We build welding automation and sell it from a catalogue to small fabrication shops. They want to load one job while a robot welds another, so we need an arc welding cell with a six-axis robot and three work tables.

1. Robot reach 2,036 mm, first axis to wrist centre. Payload 6 kg, with its centre up to 80 mm ahead of the tool flange.
2. Customers' tools fit six M4 screws and a 4 mm dowel on a 56 mm circle. Their robot stands take four M16 bolts on a 276 mm square.
3. Each table: at least 1,300 by 700 mm of flat top, 600 to 750 mm high, for 300 kg of fixture and work anywhere between its legs. The wire, held upright, must reach all of that area.
4. Opposite tables no more than 2 s apart.
5. The wire tip returns to a taught point within 0.2 mm.
6. Welding at 350 A, 60% duty, with 1.2 mm wire from 15 kg S300 spools.
7. The torch lead must not snag on fixtures, and must be changed within 15 minutes without opening any gearing.
8. Start and emergency stop at every table. Nozzle cleaning without anyone going in.
9. Supply: 380 V three-phase, 6 bar air, a floor duct, and a 40-litre gas cylinder. Expect spatter and grinding dust.
10. The equipment stands in a bay of 4.5 by 5 m and weighs at most 1,500 kg. The site provides fence, arc screens and extraction.
11. 200 cells a year, at a works cost of no more than 40,000 euros each.
12. We are machine builders with our own frame shop. No part may need more than 10,000 euros of tooling, and two fitters assemble a cell.

## Design

**Three tables inside one reach**

The brief fixes the reach, so I start with the floor plan. A two-sided turntable would save floor, but it gives only two stations and has to turn 600 kg on a large bearing and drive. Three fixed tables round the robot need no drive at all, and the cost limit favours them.

Each top is 1,450 by 805 mm, with two wings running 380 mm further toward the operator. The farthest corner of a main top lies 1,785 mm from the first axis. The torch neck bends 38°, so with the wire upright the wrist centre stands 156 + 412 cos 38° = 481 mm above the tip. Over a 670 mm table that is 1,151 mm. A 730 mm pedestal puts the shoulder at 1,160 mm, almost level with it, so the arm works where it reaches farthest.

The links are 165 mm out to the shoulder, an 800 mm lower arm, and a forearm of 1,050 mm with a 210 mm offset: 165 + 800 + √(1,050² + 210²) = 2,036 mm.

**What each axis must hold**

The worst case is the arm stretched level. I estimate 20 kg at 0.4 m from the shoulder for the lower arm, 19 at 0.85 for the elbow, 5 at 0.55 for the wire feeder, 12 at 1.35 for the forearm, 3 at 1.87 for the wrist and 6 at 2.07 for the tool. That makes 61 kg m, or 600 N m.

- J2: a 2.3 kW motor gives 7.2 N m. Through 129:1, at 0.8 efficiency, that is 740 N m, and the cycloidal reducer is rated at 784.
- J1: it carries no weight in torque, but its bearings take about 700 N m of tilt. They are rated at 2,450. The drive gives 490 N m, and 1,225 at peak.
- J3: the level forearm and tool need about 170 N m. A 750 W motor and 126:1 give 240.
- J5: 59 N at 0.195 m, plus the wrist itself, is 13 N m against 21. J4 sees the same moment when the wrist is bent, plus a few N m from the forearm's off-centre belly, and has 30.
- J6: a tool 50 mm off its axis needs 3 N m of the 9 available.

J2 already uses 80% of its rating, so the moving links are A356-T6 aluminium. In iron each casting would weigh about 2.6 times as much. The base and turret add nothing to that moment, so they are ductile iron.

Twelve M10 screws carry J2's torque by friction: 12 × 37.5 kN × 0.15 × 0.04 m = 2,700 N m, against a peak of 1,960. Their bare heads would press on the aluminium at about 350 MPa. A 3 mm ring of wear steel brings that down to 140.

**A way through the wrist**

A torch lead outside the forearm would hang in a loop and catch on clamps. I run it on the forearm's axis: through a hollow strain wave reducer at J4, inside the neck, out by a slot, open beside the wrist's beam for the last half metre, and into a tool flange with a 45 mm bore. Its end plugs are 25.4 mm across and pass the 44 mm guide tube at J4, so the lead is changed by undoing two nuts.

The bore rules out a motor on the J6 axis. The J5 and J6 motors lie crosswise in the forearm's belly instead, and belts run along a single beam to the wrist. J6 continues through the J5 reducer by bevels of 15 and 30 teeth, then by spur gears of 17 and 88. Play matters here: 0.04 mm at the ring gear's 35.2 mm pitch radius becomes 0.11 mm at the wire tip, which stands 96 mm off the axis. So the spur flanks are ground, and a screw slides the wrist nose until the mesh is right. A cast bulkhead keeps dirt from the open cable slot away from the motors.

**Castings and frames at 200 a year**

Casting dies would break the tooling limit. The seven robot castings are made in sand, with 1.5° of draft and machined seats. Flat covers are laser-cut sheet. The ABS cable hood is the one moulded part, and it is shaped for a plain two-plate tool.

The pedestal column is 250 mm square tube with a 6 mm wall. Under 700 N m it tilts by 700,000 × 690 / (205,000 × 58.1 million) = 0.00004 rad, or 0.08 mm at full reach. A 150 mm tube of the same wall would give 0.4 mm.

The tables are mainly 80 by 3 mm tube under 10 mm plate, all S235. With 300 kg at the middle of the inner long rail, which spans 1,276 mm, the stress is 41 MPa against a yield of 235, and the sag 0.7 mm. In the middle of a bay, 590 by 598 mm, the plate itself gives 0.0116 × 2,943 × 590² / (1.88 × 10⁷) = 0.6 mm, and by Roark's formula even a point load stresses it to only 93 MPa. Tops of 25 mm plate would add about 490 kg to the cell and break the mass limit.

The tops stay unpainted because they carry the welding current. It leaves each frame by the bare face of a welded boss and a 95 mm² lead.

**Leads, bought units and the order of work**

Motors, reducers, bearings, controller, welding source, feeder, torch and torch cleaner are bought. A 5 kVA transformer feeds the 200 V controller. The robot harness rises through J1 and loops past J2 and J3 in spatter-proof sleeves. Welding current and gas form a separate package, which rises through J1 and is then clamped outside the arm, so it can be renewed without opening any gearing. A phenolic adapter insulates the torch from the flange.

The frames are welded and painted as units of their own, and the pedestal is set up first. The J1 seal tube is pressed into the bare turret, where an anvil can back it. Then come the J1 reducer, base, J1 and J2 drives, lower arm, elbow and forearm. The wrist is built and sealed on a bench. The harness, the J3, J5 and J6 motors, covers, feeder and torch follow. Last, the cleaner, tables and rack are set up round the robot. The J5 and J6 motors slide 2.5 mm each way to tension their belts.

**Against the brief**

1. Reach is met at 2,036 mm. Payload is met by the torque figures above.
2. Tool and stand patterns are met: six M4 and a 4 mm dowel on a 56 mm circle, four M16 holes on a 276 mm square.
3. Table size is met at 1,450 by 805 mm and 670 mm high. The 300 kg load is met by calculation. Reach over the tops is met on distance; clearance round real fixtures is to be tested.
4. Table change is to be tested. Half a turn at 210°/s takes 0.86 s, and about 0.3 s more goes in acceleration at full stretch. The way leads past the third table, so while someone loads there the arm must fold back clear of it, and the test must include that.
5. Return to a point is to be tested. Play in J6's spur gears alone may use 0.11 of the 0.2 mm.
6. The spool is met. The source, rotary joint, torch cable and neck are rated at 350 A; heating of the whole path at 60% duty is to be tested.
7. The lead keeps to the forearm's axis and changes without opening gears. Snagging on its open half metre and the 15 minutes are to be tested.
8. Each table has two start buttons and a stop, so that is met. The cleaner stands inside the reach; its cycle is to be tested. Loading one table safely while the arm welds at another is missed: nothing yet keeps the arm off someone who is loading. The controller is bought with safety-rated position monitoring, which is set to let the arm move at a table only while that table's light curtain is clear and has been reset. Before a cell is released, each table still needs this curtain on its loading side, with a reset button out of reach from within. Their places have to be worked out from the arm's stopping time, measured at full stretch with 6 kg, and their wiring to the safety unit has to be laid out. Curtains and monitoring both add to the cost. The model still lacks the curtains and their reset buttons.
9. Supplies are met: 380 V feeds the source and transformer, 6 bar the cleaner, and the duct and a 40-litre cylinder are used. The cylinder still stands loose: a chain on a fixed hold must be added or asked of the site. Sealing against dust and the leads' life under spatter are to be tested.
10. The standing equipment takes 3.96 by about 4.42 m: met without the light curtains. These must stand far enough out for the arm to stop before a hand reaches it, and whether the bay has that room is to be checked. A stretched arm can swing its torch out past the bay, so the monitoring in point 8 is also set, at each site, to hold the arm inside the fence and the curtains, and this is tested before the cell is released; ordinary software limits are no guard for people. Mass is estimated at 1,300 kg, to be confirmed on a scale.
11. Cost is not costed; every part and hour has to be priced against the 40,000 euros before release. Fixed tables, sand castings, tube frames and standard reducers serve it.
12. The tooling limit and the two-fitter build are not costed. The hood's mould is the item to watch; it and the casting patterns need quotes. Two fitters need a hoist for the tables, about 240 kg each.

Some weak spots stay open. At J5's limit the torch cable bends to about 52 mm radius, where 70 is usual, so it will wear first; J5's range must shrink until the bend is 70. The wire conduit is 1,900 mm long and full reach over the tables takes about 1,840; it must be lengthened to suit the arm's whole range. J4 to J6 have software limits only, and need safety-rated ones so that an overrun can't tear the leads. Above 3,000 rpm the motors' lasting torque falls, so J2 cannot keep a stretched arm moving at top speed; its mean load over a real cycle has to be worked out. The six motors total 5.85 kW against a 5 kVA transformer, which relies on their not all working hard together: the power drawn in the busiest cycle must bear that out, or a larger one goes in.

design.py (build123d, millimetres) builds the pieces and their assembly, and ends with product, the parts list, where each made piece names the folder of its shop programs. Its other words: bodies: what moves as one, the first standing still; joins: how the copies of a body hold; joints: a tree, each at 0 in the pose drawn; couples: gears, screws, belts and cables; cables: drawn only; order: each copy with the way it comes from, and how far; show: about six seconds of the product at work; stands: false if it is held, hung or bolted down; mounted: what a wall, door or bench holds; yearly: how many are made in a year; spec: the ratings, loads, sizes and flows of such a product; drives: what moves each axis; tools: tool points with their payload; unit: two parts of one bought reducer or screw; harnesses: wires and cables with their ends, holds and runs, cut to length. Part 1 of 5:

FILE: design.py
"""Three-table arc welding cell with a six-axis hollow-wrist arm of 2,036 mm reach."""

import math
from bisect import bisect
from collections import namedtuple
from functools import cache
from itertools import accumulate

from build123d import *


# In the arm's frames X runs forward along the link, Y to the robot's left and Z up.


def circle_of(d, count, first=0.0, at=(0, 0)):
    """Evenly spaced places on a pitch circle."""
    turns = [math.radians(first + 360 * k / count) for k in range(count)]
    return [(at[0] + d / 2 * math.cos(a), at[1] + d / 2 * math.sin(a)) for a in turns]


def corners_of(w, h, at=(0, 0)):
    return [(at[0] + u * w / 2, at[1] + v * h / 2) for u, v in ((1, 1), (-1, 1), (-1, -1), (1, -1))]


# ---------------------------------------------------------------- Axes and links
SHOULDER_X, SHOULDER_Z = 165, 430
LOWER_ARM, ELBOW_OFFSET, FOREARM, FLANGE_X = 800, 210, 1050, 115
POSE = {"J1": 0, "J2": -44, "J3": 16.5, "J4": 0, "J5": 72, "J6": 0}  # from lower arm upright, forearm level
LIMITS = {"J1": (-165, 165), "J2": (-90, 150), "J3": (-180, 85), "J4": (-180, 180), "J5": (-135, 135), "J6": (-360, 360)}
SHOULDER, J4_AXIS, WRIST, CENTRE = (SHOULDER_X, SHOULDER_Z), (0, ELBOW_OFFSET), (FOREARM, 0), (0, 0)

# ---------------------------------------------------------------- Shop standards
DRAFT, LEAD_IN, PILOT_PLAY, EDGE_BREAK = 1.5, 0.5, 0.06, 0.4
BOND_GAP, JOURNAL_FIT = 0.02, 0.006  # of a bonded seat, and of a ground k5 bearing journal
PITCH = {3: 0.5, 4: 0.7, 5: 0.8, 6: 1.0, 8: 1.25, 10: 1.5, 12: 1.75, 16: 2.0}  # ISO 261 coarse
CLEAR = {3: 3.4, 4: 4.5, 5: 5.5, 6: 6.6, 8: 9, 10: 11, 12: 13.5, 16: 18}  # ISO 273
KEYS = {8: (3, 1.2), 11: (4, 1.5), 19: (6, 2.5), 22: (6, 2.5), 25: (4, 1.5), 60: (6, 2.5)}  # shaft: width of its JIS B 1301 key, and height above it; 25 and 60 are hollow

# ---------------------------------------------------------------- Base and J1
BASE_R, BASE_TOP_R, BASE_H, BASE_WALL = 157, 150, 233, 8
BASE_FOOT, BASE_FOOT_H = 316, 15
BASE_BOLTS = corners_of(276, 276)
BOX_BACK, BOX_FRONT, BOX_W, BOX_H = -297, -195, 280, 172
PANEL_Z, PANEL_WINDOW = 88, (220, 116, 12)
PANEL_SCREWS = corners_of(236, 132, (0, PANEL_Z))
LID_AT = (-246, 0)
LID_SCREWS = [(LID_AT[0], y) for y in (-86, 86)]
BASE_EARTHS, BASE_EARTH_Z = [(LID_AT[0], y) for y in (-36, -12, 12, 36)], 30  # bosses on the floor of the connector box, under the lid
STRAP_AT = (LID_AT[0], 72)  # the pedestal's earth strap is screwed on from below
STOP_PAD, STOP_W, PAD_D, PAD_H = (-173, 220), 25, 20, 15
DOG_X, DOG_Z, DOG_FOOT = (153, 183), (204, 236, 256), 84  # the stop block: levels of its tip, foot and seat, and the width of its foot
DOG_SCREWS = [(sum(DOG_X) / 2, y) for y in (-28, 28)]
DECK_UNDER, DECK_TOP, BASE_BRIDGE, DECK_DRAINS = 147, 165, (-176, 34), circle_of(220, 4, 45)
J1_FLANGE, J1_TOP, J1_SPIGOT, J1_CARRIER = (198, 218), 234, 199, 165  # hollow cycloidal reducer, size 100C
J1_CARRIER_SCREWS, J1_CASE_SCREWS = circle_of(132, 9), circle_of(233, 14, 22.5)
J1_SEAL, J1_GREASE_WAY = (50, 62, 7), (-12, 70)
J1_MODULE, J1_WHEEL_TEETH, J1_PINION_TEETH, J1_GEARS = 2, 78, 24, (243, 257)
J1_GEAR_BEARING = (261, 271)
J1_MOTOR_TURN = 112.5
J1_MOTOR = circle_of(J1_MODULE * (J1_WHEEL_TEETH + J1_PINION_TEETH), 1, J1_MOTOR_TURN)[0]
J1_MOTOR_Z, J1_RATIO = 294, 36.75

# ---------------------------------------------------------------- Turret and J2
TURRET_R = 142
UPRIGHT = [(-70, 257), (178, 257, 4), (234, 376, 200), (234, 499, 10), (96, 499, 10), (84, 392, 40), (-70, 296, 6)]
TURRET_CLAMPS, TURRET_CLAMP_Z = [(-62, -112), (-62, -84)], 294
J2_FLANGE, J2_OUTPUT, J2_SPIGOT, J2_RATIO = -72, -116, 156, 129  # cycloidal reducer, size 80N
J2_CASE_SCREWS = circle_of(174, 16, 11.25)
J2_CASE_SEAT, J2_WEB, J2_SCREWS = -59, -134, circle_of(80, 12)
J2_DOWEL_D, J2_DOWEL_TURN = 10, 15
J2_DOWELS, SEAT_RING_T = circle_of(50, 2, J2_DOWEL_TURN), 3
J2_PADS = [("+X", 162, (-61, 307)), ("+Z", 387, (50, -61))]  # way, level and place of the forward and the backward buffer

# ---------------------------------------------------------------- Lower arm and J3
ARM_ROWS = [(-77, -169, -96, -77, 77, 8, 0), (20, -169, -96, -77, 77, 8, 0), (110, -174, -88, -75, 75, 6, 0), (200, -180, -68, -67, 67, 5, 0),
            (330, -188, -72, -55, 55, 4.5, 0), (480, -192, -90, -50, 50, 4.5, 0), (620, -194, -93, -52, 52, 4.5, 0), (720, -194, -94, -63, 63, 5, 0),
            (790, -194, -94, -72, 72, 6, 0), (876, -194, -94, -72, 72, 6, 0)]
ARM_WALL = 8
ARM_HOLE, ARM_HOLE_D = (358, 0), 40
ARM_EYE, ARM_EYE_Y = (368, -74), -145
ARM_CLAMPS = [(178, -181), (670, -195)]  # station, and level of the pad
ARM_WINDOWS = [(205, 22), (676, 22)]  # station and half width of the harness ways
ARM_BRACKETS = [(180, 1, -77), (701, -1, -95)]  # station, way of the tongue, level of the seat
ARM_STRIKER, ARM_STRIKER_Y = [(101, -38, 3), (131, -53, 3), (131, 25, 3), (101, 25, 3)], -52  # the rib that meets the J2 buffers
ARM_ROOT_X, ARM_ROOT_Y = (98, 136), -106  # span and inner level of the thick wall under the J2 hub face and that rib
ARM_EARTH_AT, ARM_EARTH_Y = (148, 24), -82
J3_FLANGE, J3_OUTPUT, J3_WEB, J3_MOTOR_Y, J3_RATIO = -66, -108, -126, -30, 126  # cycloidal reducer, size 25N
J3_CASE_SCREWS, J3_SCREWS = circle_of(123, 12, 15), circle_of(60, 8, 22.5)
J3_DOWEL_D, J3_DOWELS = 8, circle_of(60, 2)
DOWEL_SHANK, DOWEL_HEAD, DOWEL_PLAY = 12, 12, 0.03  # of the diamond pins at J2 and J3

# ---------------------------------------------------------------- Elbow and J4
ELBOW_R, ELBOW_NEAR, ELBOW_FAR = 73, -88, 50
GEARCASE_BACK, GEARCASE_SIDE, GEARCASE_TOP, ELBOW_FRONT = 52, -84, 286, 251
ELBOW_WEB = [(-10, -10), (36, -40), (232, 138), (232, 200), (49, 200), (49, 98, 10), (10, 55)]
ELBOW_LUG = [(50, 140), (48, 66, 8), (76, 37, 8), (146, 108, 8), (196, 110, 4), (196, 140)]
ELBOW_LUG_Y, STOP_PIN_AT, STOP_PIN_D, STOP_PIN_L = -76, circle_of(224, 1, 42.5)[0], 24, 38
STOP_FOOT_D, STOP_FOOT_L = 34, 13  # the pin's foot spreads the blow on the aluminium, and its sleeve stands flush on it
SIDE_WINDOW, TOP_WINDOW = (124, 203), (124, 0)
SIDE_SCREWS, TOP_SCREWS = corners_of(128, 128, SIDE_WINDOW), corners_of(128, 128, TOP_WINDOW)
SIDE_CLAMPS, TOP_CLAMP = [(142, 186), (172, 186)], (84, -40)
HOOD_ROWS = [(-84, -59, 27, 181, 277, 3.5), (-30, -61, 29, 176, 279, 3.5), (15, -63, 31, 166, 281, 3.5), (49, -64.5, 32.5, 158, 282.5, 3.5)]
HOOD_SCREWS, GLAND, GROMMET = [(39, 250), (41, 208), (-16, 150)], 25, 50
BACK_SCREWS, BACK_HOLE = [(-72, 276), (72, 276), (-72, 136), (72, 136)], (42, 171)
J3_MOTOR_TURN = -45  # its sockets look into the web
CHEEK_SCREWS = circle_of(130, 4)
MARK_Y, MARK_SCREWS = -86, [(231, ELBOW_OFFSET + dz) for dz in (-7, 7)]
J4_SEAT, J4_OUTPUT, J4_HUB, J4_RATIO = 205, 241, 253, 30  # hollow strain wave reducer, size 32
J4_CASE_SCREWS, J4_HUB_SCREWS = circle_of(132, 8, 22.5), circle_of(92, 8, 22.5)
J4_MOTOR_X, J4_CENTRES, J4_TEETH, J4_BELT = 160, 64.7, (40, 80), (174.5, 183.5)
J4_MOTOR = (0, ELBOW_OFFSET - J4_CENTRES)

# ---------------------------------------------------------------- Forearm and J5
FOREARM_SCREWS = [circle_of(128, 1, turn)[0] for turn in (-25, 15, 55, 120, 150, 225)]  # the last is driven through the belly
FOREARM_SEAT, HUB_NECK, FOREARM_DOWELS = 264, 263, circle_of(128, 2, 90)
# rows: station, bottom, top, then far and near side counted toward -Y
NECK_ROWS = [(262, -72, 52, -52, 54, 2.6, 0), (330, -74, 42, -50, 63, 3.2, 0), (430, -82, 20, -46, 80, (5, 3.5), 0),
             (540, -95, -8, -34, 100, (6, 3.5), 0), (625, -103, -24, -24, 110, (7, 3.5), 0)]
BELLY_ROWS = [(380, -72, -30, -26, 24, 4, 0), (470, -98, -30, -29, 40, 6, 0), (560, -123, -30, -29, 54, 7, 0), (635, -141, -28, -29, 70, 7, 0),
              (700, -141, -27, -29, 74, 7, 0), (740, -138, -27, -29, 74, 7, 0)]
BELLY_ROOM = [(470, -84, 8), (636, -132, 30), (729, -130, 14), (729, -35, 8), (470, -35, 8)]  # from the side
BELLY_FLANK = [(490, -15), (490, -31), (620, -54), (620, -15)]  # from above
BELLY_END, BELLY_RECESS, BELLY_SCREWS = 741, -67, [(676 + dx, -125) for dx in (-24, 0, 24)]
BEAM = [(616, -90, 14), (716, -34, 80), (*WRIST, 45), (618, -31, 14)]
TROUGH = [(626, -80, 10), (716, -30, 64), (*WRIST, 29), (628, -41, 10)]
BEAM_POCKET = [(738, -95, 10), (1014, -38.5, 8), (1004, 24, 8), (738, -13, 10)]
BEAM_INNER, BEAM_RIM, TROUGH_FLOOR, FOREARM_WALL = -66, -112, -96, 6
COVER_FLANGE, COVER_CROWN = -117, -129
COVER_PANEL, COVER_PANEL_H = [(634, -72, 8), (1046, 0, 17), (632, -46, 8)], 2.5
COVER_SCREWS = [(1087, 7), (923, 19), (814, 3), (705, -12), (612, -31), (611, -91), (721, -104), (829, -81), (936, -60)]
J5_MOTOR, J6_MOTOR, WRIST_MOTOR_Y = (700, -60), (646, -62), -88
HATCH_AT, HATCH_Y, FOREARM_EARTH, FOREARM_EARTH_Y = (672, -78), 30, (640, -111), -57
HATCH_SCREWS = corners_of(120, 64, HATCH_AT)
HATCH_SIZE, GASKET_T, GASKET_SQUEEZE = (134, 102, 14), 1, 0.2
# A cast bulkhead parts the motors' room from the torch cable's open way. The harness passes it in a gland, and the last flange screw's driver by a hole that is then closed
BULKHEAD_X, DRIVER_HOLE, BULKHEAD_GLAND, BULKHEAD_GLAND_AT = 556, 25, 20, (0, -52)
DIRT_HOLE = (BULKHEAD_X - 10, -97)  # what falls in by the slot runs out here
J5_SEAT, J5_OUTPUT, J5_RATIO = -90, -62, 50  # hollow strain wave reducer, size 17
J5_CASE_SCREWS, J5_SCREWS = circle_of(72, 8, 33), circle_of(52, 6, 30)
J5_RIM_SCREWS, J5_TROUGH_SCREWS = J5_CASE_SCREWS[:3] + J5_CASE_SCREWS[5:], J5_CASE_SCREWS[3:5]
J5_TEETH, J6_TEETH, J5_BELT, J6_BELT = (28, 40), (20, 50), (-106, -100), (-122, -116)
BELT_PITCH, TAKE_UP = 3, 2.5  # HTD 3M; the wrist motors slide so far each way
GROOVE_DEPTH, GROOVE_R, GROOVE_TIP_R, GROOVE_FLARE = 1.28, 0.91, 0.3, 7  # of an HTD 3M pulley: a round bottom, flanks that open by 7 degrees each, and rounded tips

# ---------------------------------------------------------------- Wrist and J6
WRIST_CASE = [(0, 0, 39), (44, -66, 36), (84, -52, 11), (84, 36, 11)]
WRIST_INNER, WRIST_SIDE, RING_BACK, RING_FRONT, RING_R = -25, -56, 60, 92, 52
WRIST_COVER_SCREWS = [(82, 18), (82, -44), (48, 22), (50, -90)]
WRIST_BORE, WRIST_BOSS = 45, -22
J6_MODULE, J6_RING_TEETH, J6_PINION_TEETH, J6_BEVEL_TEETH, J6_GEARS = 0.8, 88, 17, (15, 30), (69, 78)
BEVEL_MODULE, BEVEL_BACKLASH, BEVEL_SHIM = 1, 0.02, 0.5  # the shims are chosen at assembly to give this play
SIDE_SHAFT = (-J6_MODULE * (J6_RING_TEETH + J6_PINION_TEETH) / 2, 0)
NOSE_SCREWS = circle_of(92, 6, 30)
NECK_SEAL, NECK_SEAL_FLOOR = (50, 58, 4), 63.5  # it closes the J6 gear case toward the bore of the flange
INPUT_SEAL, INPUT_SEAL_FLOOR = (11, 17, 4), 76  # it closes the case toward the belts
FLANGE_SCREWS, FLANGE_DOWEL = circle_of(56, 6), circle_of(56, 1, 90)  # tool flange: 6 x M4 and a dowel on a 56 circle

# ---------------------------------------------------------------- Servo motors, 200 V, each with 24 V brake and absolute encoder
# All give their rated torque up to 3,000 rpm; the large ones run to 5,000 rpm and the others to 6,000.
Servo = namedtuple("Servo", "watts flange pilot pilot_h circle screw shaft shaft_l plate stator brake encoder grams")
LARGE = Servo(2300, 130, 110, 5, 145, 8, 22, 50, 12, 98, 46, 34, 7800)
MIDDLE = Servo(750, 80, 70, 3, 90, 6, 19, 35, 8, 72, 28, 20, 3100)
SMALL = Servo(200, 60, 50, 3, 70, 5, 11, 30, 6, 52, 32, 20, 1300)
TINY = Servo(150, 40, 30, 2.5, 46, 4, 8, 25, 6, 64, 30, 20, 750)
TINY_LONG = TINY._replace(shaft_l=35)  # its shaft reaches through the outer belt

# ---------------------------------------------------------------- Welding equipment on the arm
SPOOL_PAD, SPOOL_PLATE, SPOOL_AT, SPOOL_Y = 165, 8, (-142, 445), (198, 301)  # spool: ISO 544 S300
SPOOL_SCREWS = [(J1_MOTOR[0] + dx, 273) for dx in (-40, 0, 40)]
GUIDE_AT, GUIDE_LEAN = (-268, 628), 32
GUIDE_SCREWS = circle_of(30, 2, GUIDE_LEAN, GUIDE_AT)
GUIDE_T, GUIDE_EYE = 20, (-85, sum(SPOOL_Y) / 2 - SPOOL_PAD - SPOOL_PLATE)  # over the middle of the coil, on a tangent to it
OUTLET_TURN, OUTLET_W = 166, 80  # the slot by which the wire leaves the spool cover
FEEDER_X, FEEDER_Y, FEEDER_Z = (-404, -106), (-69, 81), (116, 258)
SHELF_Z, SHELF_T, SHELF_X = 106, 5, (-390, -116)
FEEDER_SCREWS = corners_of(200, 70, (-250, -15))
ADAPTER_END, HOLDER_END, NECK_BEND, NECK_ANGLE, NECK_R, STICK_OUT = 152, 278, 412, 38, 70, 156
BRACKET_T, BRACKET_SCREWS, BRACKET_CLIP_Z = 2, [(-9, -11), (9, -11)], 22  # harness bracket
CLIP_BORES, CLIP_REACH, CLIP_T = {"Harness clip": 14, "Trunk clip": 17, "Lead clip": 22, "Signal clip": 11}, 18, 1.6
CLAMP_SCREWS = [(-26, 0), (26, 0)]  # DIN 3015-1 group 5
Socket = namedtuple("Socket", "y z shell barrel flange square hole screw")
MOTOR_SOCKET, SIGNAL_SOCKET = Socket(38, 62, 57.15, 52.4, 63.5, 49.23, 4.4, 4), Socket(-72, 56, 34.9, 31.8, 41.3, 31.75, 3.05, 3)  # MS3102 sizes 36 and 22
BOARD_AT, BOARD_SIZE, BOARD_T, BOARD_GAP = (-20, 119), (150, 48), 1.6, 6
BOARD_HOLES = corners_of(140, 38) + [(-20, 2)]
CELL_AT = (24, 12)
CELL_HOLES = corners_of(46.5, 12, CELL_AT)[1::2]  # Keystone 2460 holder

# ---------------------------------------------------------------- Pedestal, tables, rack and cleaner post
PEDESTAL_H, PEDESTAL_PLATE, PEDESTAL_FOOT, PEDESTAL_TOP, RIB_T = 730, 20, 440, 350, 10
COLUMN, LEG, POST, RAIL, GUARD = (250, 6), (80, 3), (60, 3), (50, 3), (25, 2)  # square tubes: size and wall
COLUMN_CLIP_SCREWS = [(socket.y + CLIP_REACH, 250) for socket in (MOTOR_SOCKET, SIGNAL_SOCKET)]  # on its back, under the base's sockets
TABLE_L, TABLE_D, TABLE_H, TABLE_T = 1450, 1185, 670, 10
WING_W, NOTCH_AT = 280, 805
LEG_U, LEG_V = 678, (48, 718)
FOOT_T, SHELF_H, TABLE_SHELF_T = 15, 186, 4
TABLES = [Pos(42, -757) * Rot(0, 0, 180), Pos(-771, 39) * Rot(0, 0, 90), Pos(817, 21) * Rot(0, 0, -90)]  # front, left, right
RACK = Pos(-771, 1691)
RACK_L, RACK_W, RACK_FOOT_T, DECK_T, RACK_LOW, RACK_HIGH = 1146, 584, 10, 4, 172, 688
GUARD_Z = (330, 524)
DECK_TIES, TIE_HOLE, TIE_PITCH = [(x, RACK_W / 2) for x in (520, 450)], 6, 18  # the robot's two cables are tied up under the lower deck
BOSS_D, BOSS_L = 32, 20  # earth boss, whose face and M10 thread are masked from the paint
LUG_W, LUG_T, LUG_BARREL, LUG_L = 28, 4.5, 19, 65  # cable lug DIN 46235, 95 mm2, M10
RING_T = 0.8  # of a ring terminal
HOOK_Y, HOOK_Z, HOOK_L, HOOK_W, HOOK_LIP = 420, RACK_HIGH - RAIL[0], 170, 40, 40  # the pendant's lead hangs in a coil at the rack's side
COIL_R, COIL_PITCH, COIL_TURNS = 160, 10, 9
CLEANER, CLEANER_H, CLEANER_PLATE = Pos(-495, -355), 578, 8
CYLINDER = Pos(578, 1885)


# ================================================================ Modelling helpers
WAYS = {"+X": (1, 0, 0), "-X": (-1, 0, 0), "+Y": (0, 1, 0), "-Y": (0, -1, 0), "+Z": (0, 0, 1), "-Z": (0, 0, -1)}


def spot(way, level, at=CENTRE):
    """The point at that level on an axis; at holds the two other coordinates, in the order x, y, z."""
    point = list(at)
    point.insert("XYZ".index(way[-1]), level)
    return Vector(*point)


def facing(way, level=0, at=CENTRE):
    return Plane(spot(way, level, at), x_dir=(0, 1, 0) if way[1] == "X" else (1, 0, 0), z_dir=WAYS[way])


def sketch_plane(axis, level):
    """A plane across the axis whose sketch coordinates are the piece's own."""
    return facing({"X": "+X", "Y": "-Y", "Z": "+Z"}[axis], level)


def outline(corners):
    """A face through corners (u, v) or (u, v, radius)."""
    edges, ends = [], []
    for before, here, after in zip(corners[-1:] + corners[:-1], corners, corners[1:] + corners[:1]):
        point, radius = Vector(*here[:2]), here[2] if len(here) > 2 else 0
        back, on = (Vector(*before[:2]) - point).normalized(), (Vector(*after[:2]) - point).normalized()
        half = math.radians(back.get_angle(on)) / 2
        ends.append((point + back * (radius / math.tan(half)), point + on * (radius / math.tan(half))))
        middle = point + (back + on).normalized() * (radius / math.sin(half) - radius) if radius else None
        edges += [Edge.make_three_point_arc(ends[-1][0], middle, ends[-1][1])] if radius else []
    edges += [Edge.make_line(a[1], b[0]) for a, b in zip(ends, ends[1:] + ends[:1]) if (a[1] - b[0]).length > 1e-6]
    face = Face(Wire(edges))
    return face if face.normal_at().Z > 0 else -face


def oblong(u0, u1, v0, v1, radius=0):
    return [(u0, v0, radius), (u1, v0, radius), (u1, v1, radius), (u0, v1, radius)]


def centred(w, h, radius=0, at=CENTRE):
    return oblong(at[0] - w / 2, at[0] + w / 2, at[1] - h / 2, at[1] + h / 2, radius)


def wrap(circles):
    """The face inside a band laid anticlockwise round circles (u, v, radius)."""
    pairs = list(zip(circles, circles[1:] + circles[:1]))
    normals = [math.atan2(b[1] - a[1], b[0] - a[0]) - math.acos((a[2] - b[2]) / math.dist(a[:2], b[:2])) for a, b in pairs]
    rim = lambda c, turn: (c[0] + c[2] * math.cos(turn), c[1] + c[2] * math.sin(turn))
    edges = []
    for (a, b), start, end in zip(pairs, normals[-1:] + normals[:-1], normals):
        edges.append(Edge.make_three_point_arc(rim(a, start), rim(a, start + (end - start) % math.tau / 2), rim(a, end)))
        edges.append(Edge.make_line(rim(a, end), rim(b, end)))
    return Face(Wire(edges))


def prism(shape, axis, start, end, edge=0):
    """Corners or a face, extruded along an axis; edge rounds the rims of both ends."""
    face = sketch_plane(axis, start) * (outline(shape) if isinstance(shape, list) else shape)
    with BuildPart() as part:
        extrude(face, abs(end - start), dir=spot(axis, math.copysign(1, end - start)))
        if edge:
            rims = part.edges().group_by(Axis((0, 0, 0), spot(axis, 1)))
            fillet(rims[0] + rims[-1], edge)
    return part.part


def drafted(shape, axis, parting, *ends, edge=0):
    """Corners or a face on the parting plane, drawn out to each end with draft; edge rounds the far rims."""
    face = sketch_plane(axis, parting) * (outline(shape) if isinstance(shape, list) else shape)
    with BuildPart() as part:
        for end in ends:
            way = spot(axis, math.copysign(1, end - parting))
            extrude(face if face.normal_at().dot(way) > 0 else -face, abs(end - parting), dir=way)
            sides = [f for f in part.faces() if abs(f.normal_at().dot(way)) < 1e-6]
            draft(sides, Plane(spot(axis, parting), z_dir=way), DRAFT)
            if edge:
                fillet(part.edges().group_by(Axis((0, 0, 0), way))[-1], edge)
    return part.part


def blend(part, solid, radius):
    """Adds a solid to the part that is being built, and fillets the line where they meet."""
    before = part.part
    add(solid)
    fillet(new_edges(before, solid, combined=part.part), radius)


def block(x0, x1, y0, y1, z0, z1, edge=0):
    with BuildPart() as part:
        with Locations((x0, y0, z0)):
            Box(x1 - x0, y1 - y0, z1 - z0, align=Align.MIN)
        if edge:
            fillet(part.edges(), edge)
    return part.part


def turned(profile, axis="Z", at=CENTRE):
    """A half section of corners (radius, level), revolved about an axis through at."""
    along, out = spot(axis, 1), Vector(0, 0, -1) if axis == "X" else Vector(-1, 0, 0)
    with BuildPart() as part:
        revolve(Plane(spot(axis, 0, at), x_dir=out, z_dir=out.cross(along)) * outline(profile), Axis(spot(axis, 0, at), along))
    return part.part


def rod(d, axis, start, end, at=CENTRE, bore=0):
    return turned([(bore / 2, start), (d / 2, start), (d / 2, end), (bore / 2, end)], axis, at)


def stepped(outside, inside=(), edge=LEAD_IN):
    """A half section from steps (diameter, from, to) outside and inside, with both ends chamfered."""
    def side(steps, way):
        points = [(d / 2, z) for d, z0, z1 in steps for z in (z0, z1)]
        (r0, z0), (r1, z1) = points[0], points[-1]
        return [(r0 + way * edge, z0), (r0, z0 + edge), *points[1:-1], (r1, z1 - edge), (r1 + way * edge, z1)]
    return side(outside, -1) + (side(inside, 1)[::-1] if inside else [(0, outside[-1][2]), (0, outside[0][1])])


def cross_section(x, y0, y1, z0, z1, n, mid, slope, side):
    """The outline across X at x: y0 to y1 wide at height mid, z0 to z1 high. n: 2 an ellipse, 3 full, 6 nearly square; (above, below) if they differ. Both halves lean in from mid by slope, the draft."""
    y, half, edges = (y0 + y1) / 2, (y1 - y0) / 2, []
    for high, power in zip((z1 - mid, z0 - mid), n if isinstance(n, tuple) else (n, n)):
        if abs(high) < 1e-6:
            edges.append(Edge.make_line((x, y1, mid), (x, y0, mid)))
            continue
        lean = min(slope * abs(high), 0.6 * half)
        turns = [k * math.pi / 400 for k in range(401)]
        rise = [abs(math.sin(t)) ** (2 / power) if 0 < k < 400 else 0 for k, t in enumerate(turns)]
        fine = [Vector(x, y + (half - lean * r) * math.copysign(abs(math.cos(t)) ** (2 / power), math.cos(t)), mid + high * r) for t, r in zip(turns, rise)]
        run = [0, *accumulate((b - a).length for a, b in zip(fine, fine[1:]))]
        spots = [(bisect(run, s := run[-1] * k / 12) - 1, s) for k in range(1, 12)]
        points = [fine[0], *(fine[i] + (fine[i + 1] - fine[i]) * ((s - run[i]) / (run[i + 1] - run[i])) for i, s in spots), fine[-1]]
        ways = [Vector(0, -lean, way * high).normalized() * (run[-1] / 12) for way in (1, -1)]
        edges.append(Edge.make_spline(points, ways, parameters=list(range(13)), scale=False))
    return Wire([edges[side < 0], Edge.make_line((x, y0, mid), (x, y1, mid))] if side else edges)


def rounded(s, depth, how):
    """Rows that close the end s over depth: a "dome", a barrel about "y" or "z" (which narrows at its tip, for draft), or "flat" with an edge of that radius."""
    x, y0, y1, z0, z1, n, mid = s
    y, out = (y0 + y1) / 2, []
    for f in (0.12, 0.2, 0.3, 0.4, 0.5, 0.6, 0.7, 0.8, 0.87, 0.93, 0.97, 0.99, 1):
        fy, fz = {"dome": (f, f), "y": (1, f), "z": (f, 1 - (1 - f) ** 4 * 1.3), "flat": (1, 1)}[how]
        edge = abs(depth) * (1 - f) * (how == "flat")
        out.append((x + depth * (1 - math.sqrt(1 - f * f)), y + (y0 - y) * fy + edge, y + (y1 - y) * fy - edge, mid + (z0 - mid) * fz + edge, mid + (z1 - mid) * fz - edge, n, mid))
    return out


def even(rows):
    """Rows at even steps, on curves that pass through the given ones and never overshoot them: a loft through uneven sections bulges."""
    flat = [(*r[:5], *(r[5] if isinstance(r[5], tuple) else (r[5], r[5])), r[6]) for r in rows]
    steps = [math.hypot(b[0] - a[0], max(abs(v - u) for u, v in zip(a[1:5], b[1:5]))) for a, b in zip(flat, flat[1:])]
    rates = [[(v - u) / h for u, v in zip(a, b)] for a, b, h in zip(flat, flat[1:], steps)]
    slopes = [rates[0], *([2 * p * q / (p + q) if p * q > 0 else 0 for p, q in zip(a, b)] for a, b in zip(rates, rates[1:])), rates[-1]]
    out, count = [], min(max(round(sum(steps) / 15), 20), 40)
    for i in range(count):
        s, k = i * sum(steps) / (count - 1), 0
        while k < len(steps) - 1 and s > steps[k]:
            s, k = s - steps[k], k + 1
        t, h = s / steps[k], steps[k]
        r = [(1 + 2 * t) * (1 - t) ** 2 * a + t * (1 - t) ** 2 * h * p + t * t * (3 - 2 * t) * b + t * t * (t - 1) * h * q for a, b, p, q in zip(flat[k], flat[k + 1], slopes[k], slopes[k + 1])]
        out.append((*r[:5], (r[5], r[6]), r[7]))
    return out


def laid(rows, wall, start, end, past):
    rows = [(*r[:5], r[5] if len(r) > 5 else 2.5, r[6] if len(r) > 6 else (r[3] + r[4]) / 2) for r in rows]
    if wall:
        slope = lambda k, i: (rows[min(k + 1, len(rows) - 1)][i] - rows[max(k - 1, 0)][i]) / (rows[min(k + 1, len(rows) - 1)][0] - rows[max(k - 1, 0)][0])
        rows = [(r[0], *(r[i] + wall * math.hypot(1, slope(k, i)) * (1 if i % 2 else -1) for i in range(1, 5)), *r[5:]) for k, r in enumerate(rows)]
    for way, how in ((1, start), (-1, end)):
        first, rest = (rows[0], rows[1:]) if way > 0 else (rows[-1], rows[-2::-1])
        first = (first[0] + way * (wall if how else -past * bool(wall)), *first[1:])
        rows = ((rounded(first, way * max(how[0] - wall, 1), how[1]) if how else [first]) + rest)[::way]
    return even(rows)


def body(rows, wall=0.0, start=None, end=None, side=0, past=1.0, draft=1.5, at=Plane.XY):
    """A smooth solid along X through rows (x, y0, y1, z0, z1, n, mid); n and mid may be left off; mid = z0 (a flat bottom) is for solid bodies with square or dome ends only.
    start, end: (depth, "dome", "y", "z" or "flat") closes that end inside the first or last x, round or with an edge radius, and the next row lies further in than depth; None cuts it square and leaves it open.
    With wall: the room inside, which runs past an open end. side: 1 or -1 gives only what lies above or below mid; a room then reaches 1 past it, so that a half shell is the one less the other. at: where X, Y and Z lie."""
    rows = [(*r[:6], r[6] - side * bool(wall)) for r in laid(rows, wall, start, end, past)]
    near = [(rows[max(k - 1, 0)], rows[min(k + 1, len(rows) - 1)]) for k in range(len(rows))]
    steep = [min(math.hypot(1, max(abs(b[1] - a[1]), abs(b[2] - a[2])) / (b[0] - a[0])), 4) for a, b in near]
    return Solid.make_loft([at * cross_section(*r, math.tan(math.radians(draft)) * s, side) for r, s in zip(rows, steep)])


# A machined feature: the way its open side looks, the level of its mouth, its places, its size and its depth.
# A size is a diameter, or (width, height, corner radius). clear is the size of what is already open.
Cut = namedtuple("Cut", "kind name way level spots size depth clear", defaults=[0])


def level_of(cut, depth):
    return cut.level - depth * (1 if cut.way[0] == "+" else -1)


def faced(name, way, level, spots, size, stock=6, clear=0):
    return Cut("face", name, way, level + stock * (1 if way[0] == "+" else -1), spots, size, stock, clear)


def pocket(name, way, level, floor, spots, size, clear=0):
    return Cut("pocket", name, way, level, spots, size, abs(floor - level), clear)


def seat(name, way, level, floor, spots, d, clear=0):
    """An H7 bore with a lead-in."""
    return Cut("seat", name, way, level, spots, d, abs(floor - level), clear)


def drilled(name, way, level, spots, d, depth):
    return Cut("drill", name, way, level, spots, d, depth)


def reamed(name, way, level, spots, d, depth):
    return Cut("ream", name, way, level, spots, d, depth)


def tapped(name, way, level, spots, d, depth):
    return Cut("tap", name, way, level, spots, d, depth)


def tapped_through(name, way, level, spots, d, wall):
    return Cut("tap", name, way, level, spots, d, wall + 2 * PITCH[d], 2 * PITCH[d])


def tap_drill(cut):
    """Diameter and depth of the hole under a thread."""
    return cut.size - PITCH[cut.size], cut.depth + 2 * PITCH[cut.size]


def cutters(cuts):
    """The metal that a list of features takes away."""
    solids = []
    for cut in cuts:
        if isinstance(cut.size, tuple):
            w, h, radius = cut.size
            tool = prism(oblong(-w / 2, w / 2, -h / 2, h / 2, radius), "Z", -cut.depth, 0)
        else:
            r = cut.size / 2
            mouth = [(r + LEAD_IN, 0), (r, -LEAD_IN)] if cut.kind == "seat" else [(r, 0)]
            core, deep = tap_drill(cut) if cut.kind == "tap" else (0, cut.depth)
            floor = [(core / 2, -cut.depth), (core / 2, -deep)] if core else []
            tool = turned([(0, 0), *mouth, (r, -cut.depth), *floor, (0, -deep)])
        solids.append([facing(cut.way, cut.level, at).location * Rot(0, 0, 0 if isinstance(cut.size, tuple) else 7) * tool for at in cut.spots])
    return solids


def machine(cuts):
    """Cuts the features, one after the other, out of the part that is being built."""
    for tools in cutters(cuts):
        add(tools, mode=Mode.SUBTRACT)


def key_top(shaft):
    return shaft / 2 + KEYS[shaft][1]


def key_on(shaft, start, end):
    """The key that a bought shaft comes with; it lies toward +x."""
    half = KEYS[shaft][0] / 2 - 0.01
    return block(shaft / 2 - 1, key_top(shaft), -half, half, start, end)


def keyed(hub, shaft, start, end):
    """A hub with its keyway."""
    half = KEYS[shaft][0] / 2
    with BuildPart() as part:
        add(hub)
        add(block(0, key_top(shaft) + 0.3, -half, half, start, end), mode=Mode.SUBTRACT)
    return part.part


def threads(cuts):
    return [{"male": False, "d": c.size, "pitch": PITCH[c.size], "from": list(spot(c.way, c.level, at)), "to": list(spot(c.way, level_of(c, c.depth - c.clear), at))}
            for c in cuts if c.kind == "tap" for at in c.spots]


# ================================================================ Castings
# Each has a skin (the outside as cast, with machining stock), cores (with their prints) and a list of machined features.
# Walls that stand square to the parting have draft
SIDEWAYS = Plane.XZ  # for lofts whose widest line lies in the plane y = 0


def tie_bridge(x, top, y):
    """A cast arch that a harness is tied to."""
    return prism([(x - 22, top - 64), (x - 13, top - 64), (x - 13, top - 8, 3), (x + 13, top - 8, 3), (x + 13, top - 64), (x + 22, top - 64), (x + 22, top, 8), (x - 22, top, 8)], "Y", y - 4, y + 4)


@cache
def base_skin():
    half = BASE_FOOT / 2
    with BuildPart() as part:
        add(turned([(0, -4), (BASE_R, -4), (BASE_TOP_R, BASE_H, 4), (0, BASE_H)]))
        blend(part, drafted(oblong(-half, half, -half, half, 24), "Z", -4, 9, edge=3), 6)
        for x, y in BASE_BOLTS:  # bolt pads
            add(drafted(wrap([(x, y, 19), (0.7 * x, 0.7 * y, 44)]), "Z", -4, BASE_FOOT_H, edge=2))
        add(drafted(oblong(BOX_BACK - 10, BOX_FRONT, -BOX_W / 2, BOX_W / 2, 12), "Z", -4, BOX_H + 3, edge=3))
        add(drafted(oblong(BOX_FRONT - 20, -120, -76, 76, 12), "Z", -4, BOX_H - 4, edge=6))  # cable throat
        add(drafted(oblong(-194, -120, -52, 52, 14), "Z", -4, 200, edge=4))
        add(drafted(oblong(-191, -120, -20, 20, 9), "Z", -4, BASE_H - 2, edge=2))  # J1 stop post
        split(bisect_by=facing("+X", BOX_BACK - 0.4))
        fillet(part.faces().sort_by(Axis.X)[0].edges().sort_by(Axis.Z)[1:], 2)  # rim of the panel's face
    return part.part


@cache
def base_cores():
    low, high = BASE_R - BASE_WALL, BASE_TOP_R - BASE_WALL - 4
    with BuildPart() as lower:
        add(turned([(0, -44), (low - 2, -44), (low, -4), (low - 4, DECK_UNDER - 3, 10), (0, DECK_UNDER - 3)]))
        add(block(BOX_BACK + 9, BOX_FRONT - 10, -BOX_W / 2 + 10, BOX_W / 2 - 10, 7, BOX_H - 9, 6))
        add(block(BOX_FRONT - 30, -110, -64, 64, 9, DECK_UNDER - 8, 8))
        add([block(BOX_FRONT - 28, -154, -62, 62, 100, BOX_H - 15, 6), block(-177, -156, -38, 38, 120, 188, 6)])
        add(tie_bridge(*BASE_BRIDGE, 0), mode=Mode.SUBTRACT)
        add([turned([(0, 0), (9, 0), (8, BASE_EARTH_Z + 3), (0, BASE_EARTH_Z + 3)], "Z", at) for at in (*BASE_EARTHS, STRAP_AT)], mode=Mode.SUBTRACT)
        add(prism(centred(*PANEL_WINDOW, (0, PANEL_Z)), "X", BOX_BACK - 20, BOX_BACK + 20))
        add(drafted(oblong(LID_AT[0] - 19, LID_AT[0] + 19, -72, 72, 12), "Z", BOX_H - 20, BOX_H + 30))
    with BuildPart() as upper:
        add(turned([(0, DECK_TOP + 6), (high + 2, DECK_TOP + 6, 8), (high - 2, BASE_H + 40), (0, BASE_H + 40)]))
    return [lower.part, upper.part]


@cache
def turret_skin():
    x, y = J1_MOTOR
    with BuildPart() as part:
        add(rod(260, "Z", 200, 250) & drafted(oblong(-150, 150, 212.5, 260), "Y", 0, -150, 150))
        add(turned([(0, 230), (TURRET_R, 230), (TURRET_R, 267, 3), (112, 291), (0, 291)]) & drafted(oblong(-150, 150, BASE_H + 3, 285), "Y", 0, -150, 150))
        with BuildPart() as bulge:  # round the cable bore
            add(turned([(0, 270), (80, 270), (62, 400), (0, 400)]))
            add(drafted([(-90, 260), (95, 260), (95, 396), (-90, 281)], "Y", 0, -90), mode=Mode.INTERSECT)
        add(drafted(UPRIGHT, "Y", 0, -46, 4, edge=2))
        add(turned([(0, -30), (93, -30), (92, -51), (0, -51)], "Y", SHOULDER) & drafted(UPRIGHT, "Y", 0, -50))  # the upright runs solid into the J2 barrel
        add(turned([(0, -49), (96, -49, 3), (95, J2_FLANGE - 3), (0, J2_FLANGE - 3)], "Y", SHOULDER))
        add(drafted(oblong(x - 71, x + 71, 248, J1_MOTOR_Z + 7, 8), "Y", 0, SPOOL_PAD + 3, edge=3))  # J1 motor plinth
        add(drafted(oblong(-104, -20, 262, TURRET_CLAMP_Z + 12, 7), "Y", 0, -126, edge=3))  # clamp plinth
        add(drafted([(84, 262), (128, 262), (166, 292, 3), (166, 321, 3), (140, 321, 4)], "Y", 0, -73))  # J2 stop lugs
        add(drafted([(36, 330), (80, 330), (66, 392, 4), (36, 392, 4)], "Y", 0, -73))
        add(drafted(oblong(72, 134, 249, 266, 5), "Y", 0, -128, 112))  # lifting ledges
        add(drafted(oblong(-180, -130, 250, 265, 3), "Y", 0, -14, 14))  # J1 zero mark
        add(drafted(oblong(120, DOG_X[1] + 2, DOG_Z[2] - 9, 286, 4), "Y", 0, -54, 54))  # J1 stop lug
    return part.part


@cache
def turret_cores():
    with BuildPart() as gear_room:
        add(turned([(0, 150), (94, 170), (94, J1_TOP - 1), (80, J1_TOP - 1), (80, 258, 5), (21, 258), (21, 300), (0, 300)]))
        add(prism(wrap([(-23, 0, 23), (0, 0, 23)]), "Z", WELL_FLOOR + 2, 400) & drafted(oblong(-60, 40, 280, 392), "Y", 0, -40, 40))  # cable well
    with BuildPart() as shoulder_bore:
        add(turned([(0, 40), (25, 40), (26.5, 0), (26.5, J2_CASE_SEAT - 3), (74, J2_CASE_SEAT - 3, 4), (72, -110), (0, -110)], "Y", SHOULDER))
    return [gear_room.part, shoulder_bore.part]


@cache
def lower_arm_skin():
    with BuildPart() as part:
        add(body(ARM_ROWS, start=(77, "y"), end=(74, "y")))
        add(turned([(0, -80), (89, -80), (88, -150, 8), (60, -156), (0, -156)], "Y") & drafted(oblong(-100, 100, -200, -89), "Z", 0, -100, 100))
        add(turned([(0, -80), (78, -80), (77.5, -128, 6), (50, -150), (0, -150)], "Y", (LOWER_ARM, 0)) & drafted(oblong(700, 900, -200, -86), "Z", 0, -100, 100))
        for x, level in ARM_CLAMPS:
            add(drafted(oblong(x - 16, x + 16, level - 3, level + 22, 4), "Z", 0, -38, 38, edge=2))
        add(prism(ARM_STRIKER, "Y", -120, -40) & drafted(oblong(ARM_STRIKER[0][0] + 1, ARM_STRIKER[1][0] - 1, -104, ARM_STRIKER_Y, 4), "Z", 0, -60, 60))
        with BuildPart() as eye:
            x, z = ARM_EYE
            add(prism([(x + 40, -30), (x - 85, -30), (x + 10, z - 44, 22)], "Y", ARM_EYE_Y - 20, ARM_EYE_Y + 20))
            add(drafted(oblong(x - 100, x + 100, ARM_EYE_Y - 12, ARM_EYE_Y + 12), "Z", 0, -130), mode=Mode.INTERSECT)
    return part.part


@cache
def lower_arm_cores():
    with BuildPart() as core:
        add(body([(76, *ARM_ROWS[2][1:]), *ARM_ROWS[2:7], (738, *ARM_ROWS[7][1:])], ARM_WALL, start=(20, "flat"), end=(20, "flat")))
        x0, x1 = ARM_ROOT_X  # the thick wall at the root runs out by a ramp at each end
        ramps = [(x1 + 70, ARM_ROOT_Y + 70), (x1, ARM_ROOT_Y, 20), (x0, ARM_ROOT_Y, 10), (x0 - 30, ARM_ROOT_Y - 30)]
        add(drafted([*ramps, (x0 - 30, -230), (LOWER_ARM, -230), (LOWER_ARM, ARM_ROOT_Y + 70)], "Z", 0, -80, 80), mode=Mode.INTERSECT)
        for x, way, level in ARM_BRACKETS:  # the wall is thicker under the brackets' screws
            add(prism([(level - 10, 0), (level - 12, -80), (0, -80), (0, 80), (level - 12, 80)], "X", x - 20 * way, x - 2 * way), mode=Mode.SUBTRACT)
        for shape, inner, outer in [(wrap([(0, 0, 52), (120, 0, 36)]), J2_WEB - 3, -215), (wrap([(LOWER_ARM, 0, 44), (728, 0, 34)]), J3_WEB - 3, -235),
                                    (Face(Wire.make_circle(ARM_HOLE_D / 2)).moved(Pos(*ARM_HOLE)), -150, -230),
                                    *((wrap([(x - 10, 0, r), (x + 10, 0, r)]), -122, -30) for x, r in ARM_WINDOWS)]:
            with BuildPart():
                add(prism(shape, "Y", inner, outer))
                add(drafted(oblong(-100, 900, *sorted((outer, inner + math.copysign(20, inner - outer)))), "Z", 0, -80, 80), mode=Mode.INTERSECT)
    return [core.part]


@cache
def elbow_skin():
    with BuildPart() as part:
        add(turned([(0, ELBOW_NEAR - 3), (ELBOW_R, ELBOW_NEAR - 3), (ELBOW_R + 2, 0), (ELBOW_R, ELBOW_FAR + 3), (0, ELBOW_FAR + 3)], "Y"))
        add(drafted(ELBOW_WEB, "Y", 0, -54, 48, edge=5))
        add(drafted(oblong(GEARCASE_BACK - 5, 202, 124, GEARCASE_TOP + 5, 8), "Y", 0, GEARCASE_SIDE - 3, 84, edge=4))
        add(turned([(0, 190), (82, 190), (82, ELBOW_FRONT + 3), (0, ELBOW_FRONT + 7)], "X", J4_AXIS))
        add(drafted(ELBOW_LUG, "Y", 0, ELBOW_LUG_Y))
        add(drafted(oblong(218, 244, 196, 224, 6), "Y", 0, -88, edge=2))  # J4 zero-mark boss
    return part.part


@cache
def elbow_cores():
    with BuildPart() as core:
        add(block(GEARCASE_BACK + 16, 192, -72, 74, 134, GEARCASE_TOP - 12, 8))
        add(prism([(0, 0), (30, -31), (192, 114), (192, 190), (62, 190), (62, 96), (10, 40)], "Y", -46, 40))
        add(rod(150, "Y", -60, J3_MOTOR_Y + 3), mode=Mode.SUBTRACT)  # J3 motor wall
        add(block(J4_MOTOR_X - 3, J4_MOTOR_X + 8, -90, 90, 60, 180), mode=Mode.SUBTRACT)  # J4 motor wall
        add(turned([(0, J3_MOTOR_Y + 3), (56, J3_MOTOR_Y + 3), (56, ELBOW_FAR + 3), (54, ELBOW_FAR + 45), (0, ELBOW_FAR + 45)], "Y"))
        add(turned([(0, 180), (50, 180), (50, J4_SEAT + 3), (68, J4_SEAT + 3), (68, 296), (0, 300)], "X", J4_AXIS))
        add(drafted(oblong(5, 90, 152, 266, 6), "Y", 0, -58, 58))
        add(turned([(0, 180), (17, 180), (17, 196, 3), (0, 196)], "X", J4_MOTOR))  # room to slip the belt over the motor's shaft
    return [core.part]


def beam_blank(*ends):
    return drafted(wrap([(x, z, r + 3) for x, z, r in BEAM]), "Y", 0, *ends)

@cache
def forearm_skin():
    with BuildPart() as part:
        add(body(NECK_ROWS, at=SIDEWAYS))
        blend(part, body(BELLY_ROWS, end=(14, "flat"), at=SIDEWAYS), 4)
        add(turned([(0, J4_HUB - 7), (81, J4_HUB - 3), (81, 272, 5), (40, 280), (0, 280)], "X"))
        with BuildPart() as beam:
            add(beam_blank(BEAM_RIM - 3))
            split(bisect_by=facing("-Y", BEAM_INNER))
        add(drafted(oblong(HATCH_AT[0] - 74, HATCH_AT[0] + 70, HATCH_AT[1] - 52, HATCH_AT[1] + 53, 14), "Y", 0, HATCH_Y + 3, -70))
        add(drafted(wrap(TROUGH), "Y", BEAM_RIM - 3, TROUGH_FLOOR - 1.5, edge=3), mode=Mode.SUBTRACT)
        add(drafted(BEAM_POCKET, "Y", BEAM_RIM - 4, BEAM_INNER - 7, edge=4), mode=Mode.SUBTRACT)
        add(turned([(0, BEAM_INNER + 1), (37, BEAM_INNER + 1), (36, J5_SEAT + 3, 4), (0, J5_SEAT + 3)], "Y", WRIST), mode=Mode.SUBTRACT)
    return part.part


@cache
def forearm_cores():
    with BuildPart() as core:
        add(body([(292, -73, 47, -51, 58, 2.85, 0), *NECK_ROWS[1:4], (604, -101, -20, -27, 100, (6, 3.5), 0)], FOREARM_WALL, start=(20, "flat"), end=(20, "flat"), at=SIDEWAYS))
        add(prism(BELLY_ROOM, "Y", -30, 20, edge=6))
        with BuildPart() as flank:  # the room widens with the belly, so that its wall stays even
            add(prism(BELLY_FLANK, "Z", -140, -70) & prism(BELLY_ROOM, "Y", -60, 0))
            fillet(flank.faces().sort_by(Axis.Z)[0].edges().sort_by(Axis.Y)[0], 6)
        add(prism(oblong(585, 727, -92, -36, 8), "Y", WRIST_MOTOR_Y + 3, -5))
        add(prism([(580, -108, 8), (640, -128, 30), (725, -126, 14), (725, -70, 8), (580, -70, 8)], "Y", -56, -12, edge=3))
        add(prism([(645, -99, 6), (727, -105, 8), (727, -70, 6), (645, -70, 6)], "Y", WRIST_MOTOR_Y + 3, -45))
        add(prism([(660, -50, 6), (727, -50, 6), (727, -11, 8), (660, -20, 6)], "Y", WRIST_MOTOR_Y + 3, BEAM_INNER - 7))
        add(turned([(0, 196), (30, 204), (30, 312), (0, 312)], "X"))  # the torch cable's tunnel, and the slot where it comes out
        add(prism(wrap([(398, 0, 24), (530, 0, 20)]), "Z", -30, 70) & drafted(oblong(350, 600, -60, 62), "Y", 0, -40, 40))
        add(drafted(oblong(HATCH_AT[0] - 53, HATCH_AT[0] + 54, HATCH_AT[1] - 42, HATCH_AT[1] + 42.5, 10), "Y", 10, HATCH_Y + 45))
        add(prism(blank(centred(300, 300), (BULKHEAD_GLAND + 1, [BULKHEAD_GLAND_AT]), (DRIVER_HOLE, FOREARM_SCREWS[-1:])), "X", BULKHEAD_X, BULKHEAD_X + FOREARM_WALL), mode=Mode.SUBTRACT)
    return [core.part]


@cache
def belt_cover_skin():
    with BuildPart() as part:
        add(drafted(wrap(BEAM), "Y", BEAM_RIM + 3, COVER_FLANGE - 1, edge=2))
        blend(part, drafted(wrap([(x, z, r + 2) for x, z, r in TROUGH]), "Y", BEAM_RIM + 3, COVER_CROWN, edge=5), 2)
        add(drafted(wrap(COVER_PANEL), "Y", COVER_CROWN + 1, COVER_CROWN - COVER_PANEL_H, edge=2))
    return part.part


@cache
def belt_cover_cores():
    with BuildPart() as core:
        add(drafted(wrap([(x, z, r - 1.5) for x, z, r in TROUGH]), "Y", BEAM_RIM + 3, COVER_CROWN + 4, BEAM_RIM + 28, edge=1.5))
        add(drafted(wrap([(x, z, r - 4) for x, z, r in COVER_PANEL]), "Y", COVER_CROWN + 5, COVER_CROWN + 4 - COVER_PANEL_H, edge=1.5))
    return [core.part]


@cache
def wrist_skin():
    with BuildPart() as part:
        add(drafted(wrap(WRIST_CASE), "Y", WRIST_INNER, WRIST_SIDE, edge=3))
        add(turned([(0, -40), (38, -40), (37, J5_OUTPUT - 6), (0, J5_OUTPUT - 6)], "Y"))
        add(turned([(0, WRIST_INNER), (34, WRIST_INNER), (32, WRIST_BOSS), (0, WRIST_BOSS)], "Y"))  # over the bevel wheel
        add(drafted(wrap([(44, -64, 19), (68, -62, 8)]), "Y", WRIST_SIDE, WRIST_INNER - 6, edge=3), mode=Mode.SUBTRACT)
        with BuildPart() as ring:
            add(prism(wrap([(0, 0, RING_R), (-60, -14, 68)]), "X", RING_BACK - 5, RING_FRONT + 10))
            add(drafted(oblong(RING_BACK - 2, RING_FRONT + 4, -90, 90), "Y", WRIST_INNER, 60), mode=Mode.INTERSECT)
    return part.part


def motor_holes(servo, at=CENTRE, turn=0):
    return circle_of(servo.circle, 4, 45 + turn, at)


def bracket_holes(u, way):
    """The screws of a harness bracket whose bend starts at u and whose tongue lies toward way."""
    return [(u + way * along, across) for across, along in BRACKET_SCREWS]


FACE_CORD, FACE_RECESS = 1.5, 1.2  # face O-rings are squeezed by a fifth
CARRIER_RING, OUTPUT_RING, PORT_RING = 65, 30, 8  # their bores


def ring_recess(way, level, at, bore, play=0):
    return Cut("pocket", "O-ring recess", way, level, [at], bore + 2 * FACE_CORD + play, FACE_RECESS)


def grease_port(way, level, at, depth, spot_face=9):
    seats = [drilled("plug seat", way, level + math.copysign(spot_face, level), [at], 14, spot_face)] if spot_face else []
    return [*seats, drilled("grease port", way, level, [at], 6, depth), tapped("grease port", way, level, [at], 8, 10)]


# Grease goes in on one side of the gearing and out on the other: J1 from below, J2 and J3 from under the arm's caps,
# J6 from the bevels through the open pinion bearings to the ring gear
GREASE = {"J1 in": ("+Y", 153, (J1_GREASE_WAY[0], 156), 83, 0), "J1 out": ("+Z", 300, (-68, -26), 42),
          "J2 in": ("-Y", J2_WEB, (0, 12), 18, 0), "J2 out": ("+Z", 496, (160, -12), 42),
          "J3 in": ("-Y", J3_WEB, (LOWER_ARM, 12), 18, 0), "J3 out": ("-X", -71, (-39.5, 12), 58),
          "J6 in": ("-X", -39, SIDE_SHAFT, 30, 0), "J6 out": ("+Y", 51, (74, 0), 16, 3)}

BASE_CUTS = [
    faced("mounting face", "-Z", 0, [(-73, 0)], (490, 340, 12)),
    faced("deck underside", "-Z", DECK_UNDER, [CENTRE], J1_CARRIER, 4),
    drilled("bolt holes", "-Z", 0, BASE_BOLTS, CLEAR[16], 20),
    tapped("earth strap screw", "-Z", 0, [STRAP_AT], 6, 12),
    drilled("drain holes", "+Z", DECK_TOP + 6, DECK_DRAINS, CLEAR[6], 32),
    seat("J1 carrier seat", "+Z", DECK_TOP + 6, DECK_TOP, [CENTRE], J1_CARRIER),
    seat("seal seat", "+Z", DECK_TOP, DECK_TOP - 8, [CENTRE], J1_SEAL[1]),
    ring_recess("+Z", DECK_TOP, CENTRE, CARRIER_RING),
    pocket("cable bore", "+Z", DECK_TOP - 8, DECK_UNDER - 1, [CENTRE], J1_SEAL[0] + 3),
    drilled("carrier screws", "+Z", DECK_TOP, J1_CARRIER_SCREWS, CLEAR[12], 20),
    ring_recess("+Z", DECK_TOP, J1_GREASE_WAY, PORT_RING),
    drilled("grease way", "+Z", DECK_TOP, [J1_GREASE_WAY], 6, 12),
    *grease_port(*GREASE["J1 in"]),
    faced("lid seat", "+Z", BOX_H, [LID_AT], (72, 204, 11), 4),
    tapped("lid screws", "+Z", BOX_H, LID_SCREWS, 4, 11),
    drilled("earth spot faces", "+Z", BASE_EARTH_Z + 4, BASE_EARTHS, 22, 4),
    tapped("earth screws", "+Z", BASE_EARTH_Z, BASE_EARTHS, 4, 9),
    faced("panel face", "-X", BOX_BACK, [(0, PANEL_Z)], (300, 200, 12), 1),
    tapped("panel screws", "-X", BOX_BACK, PANEL_SCREWS, 5, 11),
    faced("stop flats", "+Z", 209, [(STOP_PAD[0] - 3, side * (STOP_W / 2 + 11)) for side in (-1, 1)], (46, 22, 10.5), 23, 12),
    tapped_through("pad studs", "+Y", STOP_W / 2, [STOP_PAD], 6, STOP_W)]

CROWN_CLIPS, CROWN_Z, WELL_FLOOR, WELL_BRACKET = [(130, -10), (192, -9)], 496, J1_MOTOR_Z + 3, -26.5
J1_TUBE_SEAT, J1_TUBE_COLLAR, J1_TUBE_SCREWS = 51, (54, J1_MOTOR_Z - 4), [(-23, -21.5), (-23, 21.5)]
TURRET_FIXTURE = [(-170, 0), (121, -115), (121, 99)]
TURRET_CUTS = [
    faced("J1 flange face", "-Z", J1_FLANGE[1], [CENTRE], 268, 9, 166),
    seat("J1 case seat", "-Z", J1_FLANGE[1], J1_TOP + 2, [CENTRE], J1_SPIGOT, 156),
    pocket("gear room", "-Z", J1_TOP + 2, J1_GEAR_BEARING[0] - 8, [CENTRE], 168, 156),
    pocket("gear room ceiling", "-Z", J1_GEAR_BEARING[0] - 8, J1_GEAR_BEARING[0], [CENTRE], 168, 44),
    seat("centre gear bearing seat", "-Z", *J1_GEAR_BEARING, [CENTRE], 78 + BOND_GAP),
    pocket("inner ring relief", "-Z", J1_GEAR_BEARING[1], J1_GEAR_BEARING[1] + 1, [CENTRE], 73),
    seat("seal tube seat", "-Z", J1_GEAR_BEARING[1] + 1, J1_TUBE_COLLAR[1] + 1, [CENTRE], J1_TUBE_SEAT, 38),
    tapped("J1 case screws", "-Z", J1_FLANGE[1], J1_CASE_SCREWS, 10, 17),
    pocket("dog seat", "-Z", DOG_Z[2] - 10, DOG_Z[2], [(174, 0)], (60, DOG_FOOT + 0.1, 8.2)),
    tapped("dog screws", "-Z", DOG_Z[2], DOG_SCREWS, 12, 21),
    drilled("fixture holes", "-Z", 248, TURRET_FIXTURE, CLEAR[6], 20),
    faced("J1 motor face", "+Z", J1_MOTOR_Z, [(J1_MOTOR[0], J1_MOTOR[1] + 8)], (150, 152, 11), 8),
    seat("J1 motor pilot", "+Z", J1_MOTOR_Z, J1_MOTOR_Z - 6, [J1_MOTOR], LARGE.pilot),
    ring_recess("+Z", J1_MOTOR_Z, J1_MOTOR, LARGE.pilot, 1.2),
    pocket("pinion room", "+Z", J1_MOTOR_Z - 6, J1_GEARS[0] - 2, [J1_MOTOR], 58),
    pocket("cable well", "+Z", 362, WELL_FLOOR, [(-11, 0)], (82, 58, 22), 16),
    pocket("guide tube collar", "+Z", WELL_FLOOR, J1_MOTOR_Z, [CENTRE], 57.4, 40),
    pocket("seal tube collar", "+Z", J1_MOTOR_Z, J1_TUBE_COLLAR[1], [CENTRE], J1_TUBE_COLLAR[0] + 0.4, 40),
    faced("clamp seat", "+Z", TURRET_CLAMP_Z, [(-62, -104)], (96, 72, 8.2), 32),
    faced("clip seat", "+Z", CROWN_Z, [(SHOULDER_X, -16)], (150, 52, 5.5), 4),
    tapped("J1 motor screws", "+Z", J1_MOTOR_Z, motor_holes(LARGE, J1_MOTOR), 8, 15),
    tapped("clamp screws", "+Z", TURRET_CLAMP_Z, [(x + dx, y) for x, y in TURRET_CLAMPS for dx, _ in CLAMP_SCREWS], 6, 12),
    tapped("clip screws", "+Z", CROWN_Z, CROWN_CLIPS, 5, 9),
    tapped("guide tube screws", "+Z", WELL_FLOOR, J1_TUBE_SCREWS + bracket_holes(WELL_BRACKET, 1), 4, 11),
    *grease_port(*GREASE["J1 out"]),
    *grease_port(*GREASE["J2 out"]),
    drilled("backward buffer seat", "+Z", J2_PADS[1][1] + 6, [J2_PADS[1][2]], PAD_D + 8, 6),
    faced("forward buffer seat", "-Y", -48, [(J2_PADS[0][1] + 9, J2_PADS[0][2][1])], (18, 50, 8.2), 26),
    *(tapped("buffer stud", way, level, [at], 6, 12) for way, level, at in J2_PADS),
    faced("J2 motor face", "+Y", 0, [SHOULDER], (166, 150, 11), 5),
    seat("J2 motor pilot", "+Y", 0, -6, [SHOULDER], LARGE.pilot),
    ring_recess("+Y", 0, SHOULDER, LARGE.pilot, 1.2),
    pocket("J2 input bore", "+Y", -6, -60, [SHOULDER], 60, 50),
    drilled("J2 screw seats", "+Y", 5, [(SHOULDER_X + x, SHOULDER_Z + z) for x, z in J2_CASE_SCREWS], 14, 56),
    tapped("J2 motor screws", "+Y", 0, motor_holes(LARGE, SHOULDER), 8, 15),
    faced("spool bracket seat", "+Y", SPOOL_PAD, [SPOOL_SCREWS[1]], (160, 70, 11), 4),
    tapped("spool bracket screws", "+Y", SPOOL_PAD, SPOOL_SCREWS, 10, 15),
    faced("J2 flange face", "-Y", J2_FLANGE, [SHOULDER], 198, 4),
    seat("J2 case seat", "-Y", J2_FLANGE, J2_CASE_SEAT, [SHOULDER], J2_SPIGOT, 50),
    drilled("J2 case screws", "-Y", J2_FLANGE, [(SHOULDER_X + x, SHOULDER_Z + z) for x, z in J2_CASE_SCREWS], CLEAR[8], 23)]

ELBOW_HUB = (LOWER_ARM, 0)
